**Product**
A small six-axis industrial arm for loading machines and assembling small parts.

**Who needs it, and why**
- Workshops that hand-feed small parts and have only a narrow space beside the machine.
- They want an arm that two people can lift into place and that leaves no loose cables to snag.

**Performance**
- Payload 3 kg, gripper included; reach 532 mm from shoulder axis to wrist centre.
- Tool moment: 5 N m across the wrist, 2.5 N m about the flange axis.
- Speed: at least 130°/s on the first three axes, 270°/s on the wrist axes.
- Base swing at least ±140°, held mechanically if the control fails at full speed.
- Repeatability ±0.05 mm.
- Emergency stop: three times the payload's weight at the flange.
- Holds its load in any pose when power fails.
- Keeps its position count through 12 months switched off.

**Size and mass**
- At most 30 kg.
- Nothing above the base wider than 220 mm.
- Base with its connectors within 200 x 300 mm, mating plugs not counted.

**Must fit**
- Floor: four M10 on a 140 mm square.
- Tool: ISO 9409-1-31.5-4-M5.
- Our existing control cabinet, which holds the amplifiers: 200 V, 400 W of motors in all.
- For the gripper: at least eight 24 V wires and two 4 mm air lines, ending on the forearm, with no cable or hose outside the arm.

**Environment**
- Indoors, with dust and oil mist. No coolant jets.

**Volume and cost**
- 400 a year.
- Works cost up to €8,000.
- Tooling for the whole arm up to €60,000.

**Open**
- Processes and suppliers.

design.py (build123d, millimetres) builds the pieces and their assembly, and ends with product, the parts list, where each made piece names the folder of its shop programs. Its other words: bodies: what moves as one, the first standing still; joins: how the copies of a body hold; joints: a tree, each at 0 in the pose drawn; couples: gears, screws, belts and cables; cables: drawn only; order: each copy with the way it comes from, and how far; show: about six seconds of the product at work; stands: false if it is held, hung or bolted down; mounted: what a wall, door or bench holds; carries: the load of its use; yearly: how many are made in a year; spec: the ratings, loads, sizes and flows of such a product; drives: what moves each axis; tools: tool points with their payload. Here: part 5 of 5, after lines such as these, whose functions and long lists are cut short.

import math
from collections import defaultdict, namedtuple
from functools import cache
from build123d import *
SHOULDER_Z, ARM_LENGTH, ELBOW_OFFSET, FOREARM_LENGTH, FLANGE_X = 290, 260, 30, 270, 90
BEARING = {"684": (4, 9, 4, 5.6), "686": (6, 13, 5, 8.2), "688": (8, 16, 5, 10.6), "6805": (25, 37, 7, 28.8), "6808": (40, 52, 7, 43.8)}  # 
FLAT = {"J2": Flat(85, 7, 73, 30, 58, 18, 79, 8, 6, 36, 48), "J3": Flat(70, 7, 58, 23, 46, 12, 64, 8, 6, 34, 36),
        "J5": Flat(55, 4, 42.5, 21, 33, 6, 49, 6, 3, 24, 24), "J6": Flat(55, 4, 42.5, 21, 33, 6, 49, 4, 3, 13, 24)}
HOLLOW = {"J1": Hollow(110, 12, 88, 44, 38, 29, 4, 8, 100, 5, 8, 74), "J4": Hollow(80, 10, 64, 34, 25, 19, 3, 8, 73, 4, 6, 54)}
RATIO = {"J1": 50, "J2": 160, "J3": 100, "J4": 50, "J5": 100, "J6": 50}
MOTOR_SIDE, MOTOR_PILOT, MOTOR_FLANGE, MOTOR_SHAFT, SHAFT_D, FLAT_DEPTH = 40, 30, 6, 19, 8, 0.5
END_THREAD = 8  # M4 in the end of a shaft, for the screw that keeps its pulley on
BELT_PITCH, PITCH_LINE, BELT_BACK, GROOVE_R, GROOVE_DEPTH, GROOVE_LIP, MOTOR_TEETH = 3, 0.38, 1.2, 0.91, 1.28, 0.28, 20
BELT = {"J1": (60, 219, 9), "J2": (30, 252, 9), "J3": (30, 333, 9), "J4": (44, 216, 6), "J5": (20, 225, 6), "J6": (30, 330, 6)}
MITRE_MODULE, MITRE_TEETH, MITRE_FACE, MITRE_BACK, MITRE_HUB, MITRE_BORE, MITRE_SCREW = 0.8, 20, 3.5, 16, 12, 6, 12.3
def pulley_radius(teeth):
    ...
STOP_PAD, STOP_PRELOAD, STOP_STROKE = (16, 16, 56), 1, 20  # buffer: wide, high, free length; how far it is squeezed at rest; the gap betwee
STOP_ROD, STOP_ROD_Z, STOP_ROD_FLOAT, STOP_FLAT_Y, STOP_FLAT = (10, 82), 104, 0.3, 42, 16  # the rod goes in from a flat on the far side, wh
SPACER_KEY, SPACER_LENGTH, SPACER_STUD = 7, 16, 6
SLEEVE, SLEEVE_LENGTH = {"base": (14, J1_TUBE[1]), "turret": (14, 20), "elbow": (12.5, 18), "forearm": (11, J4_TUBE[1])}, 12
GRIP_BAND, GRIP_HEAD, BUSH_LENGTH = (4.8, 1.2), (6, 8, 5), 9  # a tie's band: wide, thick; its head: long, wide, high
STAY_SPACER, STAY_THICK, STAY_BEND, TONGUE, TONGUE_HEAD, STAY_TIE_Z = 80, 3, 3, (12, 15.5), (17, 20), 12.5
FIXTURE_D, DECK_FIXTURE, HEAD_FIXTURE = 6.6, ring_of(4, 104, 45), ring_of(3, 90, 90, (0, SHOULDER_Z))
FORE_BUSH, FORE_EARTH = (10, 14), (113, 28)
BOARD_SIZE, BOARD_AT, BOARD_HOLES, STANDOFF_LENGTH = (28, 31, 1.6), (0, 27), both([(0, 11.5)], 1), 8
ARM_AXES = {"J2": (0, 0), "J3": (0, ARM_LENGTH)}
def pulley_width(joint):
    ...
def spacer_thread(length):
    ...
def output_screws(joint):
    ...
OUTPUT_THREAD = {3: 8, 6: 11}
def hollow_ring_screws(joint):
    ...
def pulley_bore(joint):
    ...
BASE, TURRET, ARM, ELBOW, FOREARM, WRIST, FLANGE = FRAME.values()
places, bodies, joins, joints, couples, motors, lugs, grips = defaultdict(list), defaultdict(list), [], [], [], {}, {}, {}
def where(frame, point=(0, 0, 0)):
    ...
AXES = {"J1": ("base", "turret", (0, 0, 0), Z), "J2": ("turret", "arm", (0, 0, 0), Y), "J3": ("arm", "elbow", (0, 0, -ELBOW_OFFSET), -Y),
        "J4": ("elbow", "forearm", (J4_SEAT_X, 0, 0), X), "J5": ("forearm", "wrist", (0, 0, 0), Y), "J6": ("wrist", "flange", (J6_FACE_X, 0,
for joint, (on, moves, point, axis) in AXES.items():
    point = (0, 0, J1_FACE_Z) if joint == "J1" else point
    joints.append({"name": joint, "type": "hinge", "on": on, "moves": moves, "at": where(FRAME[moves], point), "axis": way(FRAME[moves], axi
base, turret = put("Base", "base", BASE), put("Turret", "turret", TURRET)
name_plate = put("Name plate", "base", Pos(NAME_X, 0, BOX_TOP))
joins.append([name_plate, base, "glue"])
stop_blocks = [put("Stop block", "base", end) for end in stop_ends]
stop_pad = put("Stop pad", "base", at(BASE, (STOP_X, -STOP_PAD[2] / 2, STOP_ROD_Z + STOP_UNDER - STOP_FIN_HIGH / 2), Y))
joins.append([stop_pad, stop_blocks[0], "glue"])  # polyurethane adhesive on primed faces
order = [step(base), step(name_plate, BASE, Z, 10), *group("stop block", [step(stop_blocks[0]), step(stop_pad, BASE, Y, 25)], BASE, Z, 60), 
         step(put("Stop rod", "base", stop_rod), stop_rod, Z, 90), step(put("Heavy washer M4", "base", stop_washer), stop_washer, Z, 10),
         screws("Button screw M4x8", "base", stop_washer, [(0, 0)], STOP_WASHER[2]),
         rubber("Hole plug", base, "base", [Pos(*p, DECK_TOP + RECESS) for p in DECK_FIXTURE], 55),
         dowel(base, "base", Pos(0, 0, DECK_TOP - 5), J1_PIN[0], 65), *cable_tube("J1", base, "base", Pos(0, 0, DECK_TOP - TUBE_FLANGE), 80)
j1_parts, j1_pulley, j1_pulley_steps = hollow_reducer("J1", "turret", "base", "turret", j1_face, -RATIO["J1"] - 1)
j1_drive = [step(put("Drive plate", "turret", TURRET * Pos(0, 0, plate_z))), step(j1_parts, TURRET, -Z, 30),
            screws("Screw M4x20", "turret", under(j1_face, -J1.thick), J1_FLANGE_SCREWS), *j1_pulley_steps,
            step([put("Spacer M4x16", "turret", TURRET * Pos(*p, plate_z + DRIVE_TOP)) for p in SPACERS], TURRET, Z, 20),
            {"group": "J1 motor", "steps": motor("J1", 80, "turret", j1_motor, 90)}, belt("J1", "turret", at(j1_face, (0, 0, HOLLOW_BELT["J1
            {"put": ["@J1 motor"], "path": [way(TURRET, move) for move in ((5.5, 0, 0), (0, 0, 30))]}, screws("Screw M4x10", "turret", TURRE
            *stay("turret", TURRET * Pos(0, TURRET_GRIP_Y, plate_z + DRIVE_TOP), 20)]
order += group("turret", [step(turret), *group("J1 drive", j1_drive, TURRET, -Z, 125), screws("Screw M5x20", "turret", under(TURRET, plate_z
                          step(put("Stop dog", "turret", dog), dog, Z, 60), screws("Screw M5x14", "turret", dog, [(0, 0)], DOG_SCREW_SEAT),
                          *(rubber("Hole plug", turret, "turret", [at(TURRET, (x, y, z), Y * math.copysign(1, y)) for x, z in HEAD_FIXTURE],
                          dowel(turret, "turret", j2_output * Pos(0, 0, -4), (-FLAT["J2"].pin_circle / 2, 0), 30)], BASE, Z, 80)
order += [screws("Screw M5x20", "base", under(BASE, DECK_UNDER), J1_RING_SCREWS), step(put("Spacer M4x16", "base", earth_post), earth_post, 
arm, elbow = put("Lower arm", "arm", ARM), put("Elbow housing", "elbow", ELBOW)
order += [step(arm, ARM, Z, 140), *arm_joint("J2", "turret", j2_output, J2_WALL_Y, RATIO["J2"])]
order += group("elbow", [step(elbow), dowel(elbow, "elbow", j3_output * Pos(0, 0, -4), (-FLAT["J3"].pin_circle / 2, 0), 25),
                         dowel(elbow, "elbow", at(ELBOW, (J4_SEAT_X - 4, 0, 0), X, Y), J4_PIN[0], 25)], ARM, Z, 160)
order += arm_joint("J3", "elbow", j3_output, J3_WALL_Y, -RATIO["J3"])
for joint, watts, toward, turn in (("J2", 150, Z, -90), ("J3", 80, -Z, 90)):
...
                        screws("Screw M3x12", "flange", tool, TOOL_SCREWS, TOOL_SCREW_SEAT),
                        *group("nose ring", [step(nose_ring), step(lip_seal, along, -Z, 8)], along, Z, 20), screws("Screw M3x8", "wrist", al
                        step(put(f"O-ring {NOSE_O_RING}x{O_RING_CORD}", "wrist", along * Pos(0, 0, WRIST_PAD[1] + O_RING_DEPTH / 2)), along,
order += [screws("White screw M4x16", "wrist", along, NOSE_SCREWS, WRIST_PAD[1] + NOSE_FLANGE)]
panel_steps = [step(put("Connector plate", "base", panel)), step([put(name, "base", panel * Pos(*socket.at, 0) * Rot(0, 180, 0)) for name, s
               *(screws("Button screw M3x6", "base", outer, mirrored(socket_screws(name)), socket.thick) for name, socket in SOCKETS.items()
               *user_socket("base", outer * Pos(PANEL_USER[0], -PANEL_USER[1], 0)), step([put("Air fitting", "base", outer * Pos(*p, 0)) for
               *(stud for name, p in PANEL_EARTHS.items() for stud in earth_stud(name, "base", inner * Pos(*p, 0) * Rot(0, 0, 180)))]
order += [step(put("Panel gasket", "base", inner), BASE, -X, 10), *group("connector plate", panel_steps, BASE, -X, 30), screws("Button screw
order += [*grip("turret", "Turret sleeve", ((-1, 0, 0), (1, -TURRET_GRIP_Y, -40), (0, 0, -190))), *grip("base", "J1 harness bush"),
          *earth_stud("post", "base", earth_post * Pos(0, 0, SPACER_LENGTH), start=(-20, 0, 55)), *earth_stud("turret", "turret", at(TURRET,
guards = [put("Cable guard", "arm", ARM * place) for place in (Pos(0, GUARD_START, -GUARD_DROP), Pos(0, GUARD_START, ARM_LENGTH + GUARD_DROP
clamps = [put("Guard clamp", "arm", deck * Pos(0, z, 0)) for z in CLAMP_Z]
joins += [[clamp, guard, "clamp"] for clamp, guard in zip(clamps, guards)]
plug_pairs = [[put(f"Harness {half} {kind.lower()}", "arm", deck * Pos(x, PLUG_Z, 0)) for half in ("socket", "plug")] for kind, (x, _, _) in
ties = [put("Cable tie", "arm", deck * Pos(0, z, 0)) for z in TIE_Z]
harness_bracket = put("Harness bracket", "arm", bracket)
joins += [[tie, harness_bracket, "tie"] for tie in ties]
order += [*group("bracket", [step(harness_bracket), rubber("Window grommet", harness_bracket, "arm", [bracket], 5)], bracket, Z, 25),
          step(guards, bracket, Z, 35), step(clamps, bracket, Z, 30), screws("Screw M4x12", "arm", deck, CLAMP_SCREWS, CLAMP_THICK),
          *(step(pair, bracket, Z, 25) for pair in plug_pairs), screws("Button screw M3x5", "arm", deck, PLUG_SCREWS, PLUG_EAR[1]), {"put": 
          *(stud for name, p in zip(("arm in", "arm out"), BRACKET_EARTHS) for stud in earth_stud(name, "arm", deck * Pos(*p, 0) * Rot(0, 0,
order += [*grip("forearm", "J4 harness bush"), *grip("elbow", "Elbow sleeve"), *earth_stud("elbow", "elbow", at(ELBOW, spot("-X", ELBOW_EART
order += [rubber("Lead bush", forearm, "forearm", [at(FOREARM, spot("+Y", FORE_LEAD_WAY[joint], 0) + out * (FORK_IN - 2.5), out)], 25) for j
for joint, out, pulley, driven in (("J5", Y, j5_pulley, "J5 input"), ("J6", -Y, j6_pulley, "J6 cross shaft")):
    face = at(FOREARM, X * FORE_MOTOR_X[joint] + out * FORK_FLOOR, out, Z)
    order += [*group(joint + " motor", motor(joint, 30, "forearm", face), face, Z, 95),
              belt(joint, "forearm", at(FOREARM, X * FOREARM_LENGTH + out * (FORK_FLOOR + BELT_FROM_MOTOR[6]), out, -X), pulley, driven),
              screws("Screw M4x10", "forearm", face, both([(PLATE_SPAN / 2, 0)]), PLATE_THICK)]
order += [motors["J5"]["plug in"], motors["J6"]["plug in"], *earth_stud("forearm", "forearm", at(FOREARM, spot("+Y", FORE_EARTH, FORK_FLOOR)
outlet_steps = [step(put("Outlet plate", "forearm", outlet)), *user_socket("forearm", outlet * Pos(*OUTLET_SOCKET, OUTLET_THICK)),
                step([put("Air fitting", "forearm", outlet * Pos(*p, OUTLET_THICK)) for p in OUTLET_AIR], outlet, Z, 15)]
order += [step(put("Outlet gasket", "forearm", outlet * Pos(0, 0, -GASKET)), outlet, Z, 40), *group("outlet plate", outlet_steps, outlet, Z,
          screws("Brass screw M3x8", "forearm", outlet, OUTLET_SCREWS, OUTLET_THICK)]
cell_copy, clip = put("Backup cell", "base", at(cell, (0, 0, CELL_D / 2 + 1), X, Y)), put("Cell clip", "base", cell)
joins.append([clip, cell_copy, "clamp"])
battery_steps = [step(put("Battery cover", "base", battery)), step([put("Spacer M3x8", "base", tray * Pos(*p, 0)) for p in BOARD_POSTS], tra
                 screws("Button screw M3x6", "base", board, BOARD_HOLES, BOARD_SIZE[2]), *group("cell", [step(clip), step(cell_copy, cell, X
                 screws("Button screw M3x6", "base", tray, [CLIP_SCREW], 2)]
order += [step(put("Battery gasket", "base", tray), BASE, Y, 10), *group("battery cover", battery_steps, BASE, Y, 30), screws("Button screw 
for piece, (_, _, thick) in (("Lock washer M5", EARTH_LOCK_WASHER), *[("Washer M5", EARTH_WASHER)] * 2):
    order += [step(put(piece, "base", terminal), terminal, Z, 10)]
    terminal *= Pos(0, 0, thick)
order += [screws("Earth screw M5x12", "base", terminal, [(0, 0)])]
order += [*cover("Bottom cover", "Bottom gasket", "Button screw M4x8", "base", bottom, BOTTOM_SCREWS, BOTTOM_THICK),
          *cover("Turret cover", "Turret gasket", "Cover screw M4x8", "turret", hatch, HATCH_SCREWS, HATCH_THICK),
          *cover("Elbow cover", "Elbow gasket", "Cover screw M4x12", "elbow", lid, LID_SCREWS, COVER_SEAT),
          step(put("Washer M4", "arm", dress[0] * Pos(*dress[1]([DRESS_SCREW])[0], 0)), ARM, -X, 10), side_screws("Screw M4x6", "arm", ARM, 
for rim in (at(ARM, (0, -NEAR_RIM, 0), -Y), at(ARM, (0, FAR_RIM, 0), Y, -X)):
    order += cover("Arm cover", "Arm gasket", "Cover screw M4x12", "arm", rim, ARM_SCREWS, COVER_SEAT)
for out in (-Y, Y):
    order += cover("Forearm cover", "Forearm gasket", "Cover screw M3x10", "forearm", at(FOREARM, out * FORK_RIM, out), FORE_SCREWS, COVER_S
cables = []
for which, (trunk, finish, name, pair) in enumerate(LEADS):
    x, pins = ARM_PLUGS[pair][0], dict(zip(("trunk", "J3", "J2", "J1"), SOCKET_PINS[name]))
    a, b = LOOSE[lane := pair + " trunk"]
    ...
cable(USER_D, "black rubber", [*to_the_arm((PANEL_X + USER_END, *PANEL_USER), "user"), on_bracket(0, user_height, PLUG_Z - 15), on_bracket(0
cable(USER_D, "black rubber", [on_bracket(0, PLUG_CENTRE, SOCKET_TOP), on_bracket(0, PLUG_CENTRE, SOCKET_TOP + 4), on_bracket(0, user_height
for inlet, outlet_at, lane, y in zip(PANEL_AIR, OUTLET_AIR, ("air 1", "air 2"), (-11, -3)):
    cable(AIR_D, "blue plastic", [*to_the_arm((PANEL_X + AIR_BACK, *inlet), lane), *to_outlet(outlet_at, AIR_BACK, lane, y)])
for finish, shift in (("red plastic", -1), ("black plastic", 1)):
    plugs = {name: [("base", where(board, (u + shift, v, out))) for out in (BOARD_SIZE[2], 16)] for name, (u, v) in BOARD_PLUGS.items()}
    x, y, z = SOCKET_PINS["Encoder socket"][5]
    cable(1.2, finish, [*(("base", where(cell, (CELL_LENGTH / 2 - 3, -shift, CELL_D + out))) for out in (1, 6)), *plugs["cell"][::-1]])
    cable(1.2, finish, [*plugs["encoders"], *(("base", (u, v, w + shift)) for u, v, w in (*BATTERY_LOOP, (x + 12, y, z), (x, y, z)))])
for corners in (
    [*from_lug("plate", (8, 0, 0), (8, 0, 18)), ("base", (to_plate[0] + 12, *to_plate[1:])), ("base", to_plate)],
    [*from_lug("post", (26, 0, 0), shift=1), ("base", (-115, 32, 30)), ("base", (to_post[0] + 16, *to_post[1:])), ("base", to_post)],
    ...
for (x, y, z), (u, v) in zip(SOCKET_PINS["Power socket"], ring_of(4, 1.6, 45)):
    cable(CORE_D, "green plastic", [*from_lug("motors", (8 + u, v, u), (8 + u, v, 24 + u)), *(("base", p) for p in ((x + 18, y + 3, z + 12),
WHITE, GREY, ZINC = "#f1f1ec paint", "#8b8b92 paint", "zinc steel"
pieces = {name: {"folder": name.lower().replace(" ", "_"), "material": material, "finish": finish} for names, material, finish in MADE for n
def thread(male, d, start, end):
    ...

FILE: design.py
def tapped(points, d, start, end):
    return [thread(False, d, (*p, start), (*p, end)) for p in points]


def buy(piece, name, finish, material=None, grams=None, threads=None):
    pieces[piece] = {key: value for key, value in (("bought", name), ("finish", finish), ("material", material), ("grams", grams), ("threads", threads)) if value}


SCREW_KINDS = {"Screw": ("ISO4762", "blackened steel"), "White screw": ("ISO4762", WHITE), "Button screw": ("ISO7380", ZINC), "Cover screw": ("ISO7380", WHITE), "Brass screw": ("ISO7380", "brass"), "Set screw": ("ISO4026", "blackened steel"),
               "Port plug": ("ISO7380", "blackened steel"), "Earth screw": ("ISO4762", ZINC)}
for name in places:
    kind, _, size = name.rpartition(" ")
    if kind in SCREW_KINDS:
        buy(name, f"{SCREW_KINDS[kind][0]} {size}", SCREW_KINDS[kind][1])
    elif kind == "O-ring":
        buy(name, f"ORING {size}", "black rubber", "rubber NBR")
BEARING_KINDS = {"6808": ("2RS", 12, 21), "688": ("2RS C3", 1.3, 2.5), "686": ("2RS C3", 0.9, 1.8)}  # suffix, and each ring's mass; of C3's 8 to 23 microns of clearance a k5 shaft takes about 3
for name, (bore, outside, width, _) in BEARING.items():
    for k, part in enumerate(("inner", "outer"), 1):
        if name in BEARING_KINDS:
            buy(f"Bearing {name} {part} ring", f"ball bearing {name}-{BEARING_KINDS[name][0]} {bore} x {outside} x {width}", "steel", "bearing steel 100Cr6", BEARING_KINDS[name][k])
        else:
            buy(f"Bearing {name} {part} ring", f"BEARING {name}", "steel")
buy("Snap ring", "circlip for bores, flat-wire snap ring SB 16", "blackened steel", "spring steel", 0.7)
pieces["Snap ring"]["flexible"] = True
buy("Gear shim", "precision shim washer 6 x 10 x 0.5, chosen from 0.2 to 0.8", "steel", "spring steel", 0.2)

# Kind, and the masses of circular spline, flexspline and wave generator. The hollow units have gap seals on their fast shafts, where a lip would take most of a small motor's torque.
REDUCERS = {"J1": ("hollow shaft, size 25, greased for life, gap seals on the input, starting torque 0.17 N m", 1070, 450, 380), "J2": ("flat, size 25, high-torque grade, 61 N m rated", 470, 300, 110),
            "J3": ("flat, size 20", 250, 180, 70), "J4": ("hollow shaft, size 17, greased for life, gap seals on the input, starting torque 0.07 N m", 480, 210, 150),
            "J5": ("flat, size 14, high-torque grade, 7 N m rated", 110, 80, 16), "J6": ("flat, size 14", 110, 80, 16)}
for joint, (kind, *grams) in REDUCERS.items():
    if joint in HOLLOW:
        u = HOLLOW[joint]
        holes = [tapped(hollow_ring_screws(joint), u.ring_size, -u.length, 12 - u.length), None, None]
    else:
        u = FLAT[joint]
        holes = [None, tapped(output_screws(joint), u.out_size, -u.drop, OUTPUT_THREAD[u.out_size] - u.drop), None]
    for part, mass, threads in zip(("circular spline", "flexspline", "wave generator"), grams, holes):
        buy(f"{joint} {part}", f"strain wave reducer {RATIO[joint]}:1, {kind}, with sealed crossed-roller output bearing", "steel", "alloy steel 42CrMo4", mass, threads)
    buy(f"{joint} belt", f"timing belt HTD {BELT[joint][1]}-3M-{BELT[joint][2]}", "black rubber", "rubber CR", round(BELT[joint][1] * BELT[joint][2] / 380))
for watts, fastest, holds, grams in ((150, 6700, 0.48, (510, 150, 235, 55)), (80, 6000, 0.35, (400, 110, 235, 55)), (30, 6000, 0.16, (310, 80, 150, 55))):
    for (part, finish), mass in zip((("stator", "black paint"), ("rotor", "steel"), ("brake", "aluminium"), ("encoder", "#b02418 plastic")), grams):
        end_hole = tapped([(0, 0)], 4, MOTOR_SHAFT, MOTOR_SHAFT - END_THREAD) if part == "rotor" and watts > 30 else None
        buy(f"Motor {watts} W {part}", f"AC servo motor 200 V {watts} W, 40 mm frame, {fastest} rpm at most, with 24 V holding brake of {holds} N m and 17-bit absolute encoder", finish, "steel C45", mass, end_hole)
for width, (finish, material, grams) in {9: ("blackened steel", "steel C45", 19), 6: ("aluminium", "aluminium 6061-T6", 5)}.items():
    buy(f"Motor pulley {width} mm", f"flanged timing pulley HTD {MOTOR_TEETH}-3M-{width}, D bore {SHAFT_D}", finish, material, grams, [thread(False, 3, (pulley_radius(MOTOR_TEETH), 0, 0), (SHAFT_D / 2, 0, 0))])
for name, joint, grams in (("J1", "J1", 38), ("Arm", "J2", 44), ("J4", "J4", 17), ("J5", "J5", 4), ("J6", "J6", 11)):
    (teeth, _, width), middle, bore = BELT[joint], pulley_width(joint) / 2, pulley_bore(joint)
    finish, material = ("blackened steel", "steel C45") if joint in ARM_AXES else ("aluminium", "aluminium 6061-T6")
    buy(f"{name} pulley", f"timing pulley HTD {teeth}-3M-{width}, {'bore' if joint in HOLLOW else 'D bore'} {bore}", finish, material, grams, [thread(False, 3, (pulley_radius(teeth), 0, middle), (bore / 2, 0, middle))])
for name in ("Driving mitre gear", "Driven mitre gear"):
    buy(name, f"hardened {name.lower()}, module {MITRE_MODULE}, {MITRE_TEETH} teeth, bore {MITRE_BORE}", "steel", "steel C45", 8, [thread(False, 3, (MITRE_HUB / 2, 0, MITRE_SCREW), (MITRE_BORE / 2, 0, MITRE_SCREW))])
for size, length, stud, grams in ((4, SPACER_LENGTH, SPACER_STUD, 5), (4, STAY_SPACER, SPACER_STUD, 26), (3, STANDOFF_LENGTH, 4, 1.5)):
    buy(f"Spacer M{size}x{length}", f"hexagon spacer M{size} x {length}, male and female", ZINC, "free-cutting steel 11SMnPb30", grams, [thread(True, size, (0, 0, 0), (0, 0, -stud)), *tapped([(0, 0)], size, length, length - spacer_thread(length))])
buy("Dowel 3x8", "ISO2338 3x8", "steel")
buy("Washer M4", "ISO7089 M4", ZINC)
buy("Large washer M4", "large washer ISO 7093 M4", ZINC, "mild steel S235", 0.8)
buy("Lock washer M4", "serrated lock washer DIN 6798 A 4.3", ZINC, "spring steel", 0.2)
buy("Washer M5", "ISO7089 M5", ZINC)
buy("Lock washer M5", "serrated lock washer DIN 6798 A 5.3", ZINC, "spring steel", 0.3)
buy("Stop pad", "polyurethane buffer block {} x {} x {}, 90 Shore A".format(*STOP_PAD), "black rubber", "TPU", 17)
buy("Stop rod", "through-hardened and ground guide shaft {} h6 x {}, hard chromed".format(*STOP_ROD), "steel", "bearing steel 100Cr6", 50)
buy("Heavy washer M4", "heavy washer DIN 7349 M4", ZINC, "mild steel S235", 1.2)
buy("Hole plug", f"rubber blanking plug for a {FIXTURE_D} mm hole", "black rubber", "rubber NBR", 0.2)
for name, body, grams in (("J1 harness bush", "base", 4.5), ("Turret sleeve", "turret", 2.6), ("Elbow sleeve", "elbow", 2.2), ("J4 harness bush", "forearm", 1.8)):
    buy(name, "slit rubber cable grommet sleeve {} x {} x {}".format(*SLEEVE[body], SLEEVE_LENGTH), "black rubber", "rubber NBR", grams)
    buy(f"{body.capitalize()} tie", f"nylon cable tie 250 x {GRIP_BAND[0]}, 220 N", "white plastic", "PA6", 0.8)
buy("Lead bush", "slit rubber cable grommet {} x {} x {}".format(*FORE_BUSH, BUSH_LENGTH), "black rubber", "rubber NBR", 1)
buy("Window grommet", "oblong open rubber grommet 40 x 17 for 3 mm sheet", "black rubber", "rubber NBR", 0.7)
buy("Cable tie", "nylon cable tie 100 x 2.5", "white plastic", "PA6", 0.3)
buy("Lip seal", "rotary shaft lip seal 40 x 47 x 4", "black rubber", "rubber NBR", 4)
buy("Lead plug", "keyed latching square motor power plug, 4 poles, 250 V 5 A", "black plastic", "PA6", 1.2)
buy("Signal plug", "keyed latching round encoder and brake plug, 8 poles, 30 V 1 A", "grey plastic", "PA6", 1)
buy("User plug", "keyed latching round plug, 10 poles, 30 V 1 A", "blue plastic", "PA6", 1)
buy("Guard clamp", "two-hole saddle clip 20 mm, DIN 1597", ZINC, "steel DC01", 9)
buy("Cable guard", "close-wound spring cable guard, 20 mm", "steel", "stainless steel 304", 35)

for kind, rating in (("power", "10 poles in two rows, 3 mm pitch, 250 V 5 A"), ("user", "10 poles in two rows, 2 mm pitch, 30 V 2 A"), ("signal", "14 poles in two rows, 2 mm pitch, 30 V 2 A")):
    for half, grams in (("socket", 5), ("plug", 3)):
        buy(f"Harness {half} {kind}", f"keyed latching flat connector pair, {rating}", "#e8dcc0 plastic", "PA6", grams)
buy("Power socket", "keyed bayonet panel socket MS3112E20-39P, 600 V: 37 solder contacts of size 20 (7.5 A), and 2 of size 16 (13 A) for earth", "steel", "aluminium 6061-T6", 45)
buy("Encoder socket", "keyed bayonet panel socket MS3112E16-26P, 26 solder contacts of size 20, shielded, 30 V 1 A", "steel", "aluminium 6061-T6", 28)
buy("User socket", "keyed M12 panel socket, 12 poles, 30 V 1.5 A, with a socket in its back", "brass", "brass C360", 15, [thread(True, 12, (0, 0, 0), (0, 0, -5))])
buy("Air fitting", "push-in air fitting M5 for 4 mm tube", "black plastic", "brass C360", 5, [thread(True, 5, (0, 0, 0), (0, 0, -4))])
buy("Backup cell", "primary lithium cell ER18505, 3.6 V 4 Ah, with leads and plug", "#5a2a8a plastic", "stainless steel 304", 30)
buy("Cell clip", "nylon P-clip 18 mm", "white plastic", "PA6", 1)
buy("Earth lug", "crimp ring terminal M4", "steel", "copper", 1)

# Rated and peak torque at the joint: 0.477, 0.255 or 0.095 N m (three times that at peak) x belt x reducer x 0.75, or x 0.65 for the drag of a hollow unit; or the reducer's own limit where that is lower.
RATING = {"J1": (25, 76, 200), "J2": (61, 123, 150), "J3": (28, 57, 190), "J4": (6.8, 20, 300), "J5": (7, 19, 300), "J6": (3.7, 12, 420)}
PAYLOAD = 3
SHOW = [
    ({"J1": -55, "J2": 58, "J3": -2, "J5": -15}, 1.2), ({"J2": 76, "J3": 4, "J5": -27, "J6": 90}, 0.7), ({"J2": 35, "J3": 15, "J5": 0}, 0.7),
    ({"J1": 110, "J2": 50, "J3": 50, "J4": 165, "J5": -125, "J6": -270}, 1.5), ({"J2": 74, "J3": 6, "J4": 0, "J5": -23, "J6": 0}, 1.1), (dict.fromkeys(AXES, 0), 1.3)]

product = {
    "name": "Six-axis industrial robot arm, 3 kg",
    "yearly": 400,
    "pieces": pieces,
    "bodies": dict(bodies),
    "joins": joins,
    "joints": joints,
    "couples": couples,
    "drives": [{"joint": joint, "by": motors[joint]["by"], "rated": rated, "peak": peak, "speed": speed, "brake": True, **({"with": "J5"} if joint == "J6" else {})} for joint, (rated, peak, speed) in RATING.items()],
    "tools": [{"on": tool_flange, "at": where(FLANGE, (FLANGE_X, 0, 0)), "payload_kg": PAYLOAD}],
    "cables": cables,
    "order": order,
    "show": [{"move": move, "seconds": seconds} for move, seconds in SHOW],
    "carries": [{"on": [tool_flange], "newtons": round(PAYLOAD * 9.81)}],
    "stands": False,
    "mounted": [base],
    "spec": {"grams": 27000, "volts": 200, "watts": 400, "mates": [[tool_flange, "PCD 31.5"], [base, "holes 140"]],
             "loads": [{"on": tool_flange, "newtons": round(3 * PAYLOAD * 9.81), "way": [0, 0, -1], "at": where(FLANGE, (FLANGE_X, 0, 0))}]},  # the payload in an emergency stop
}
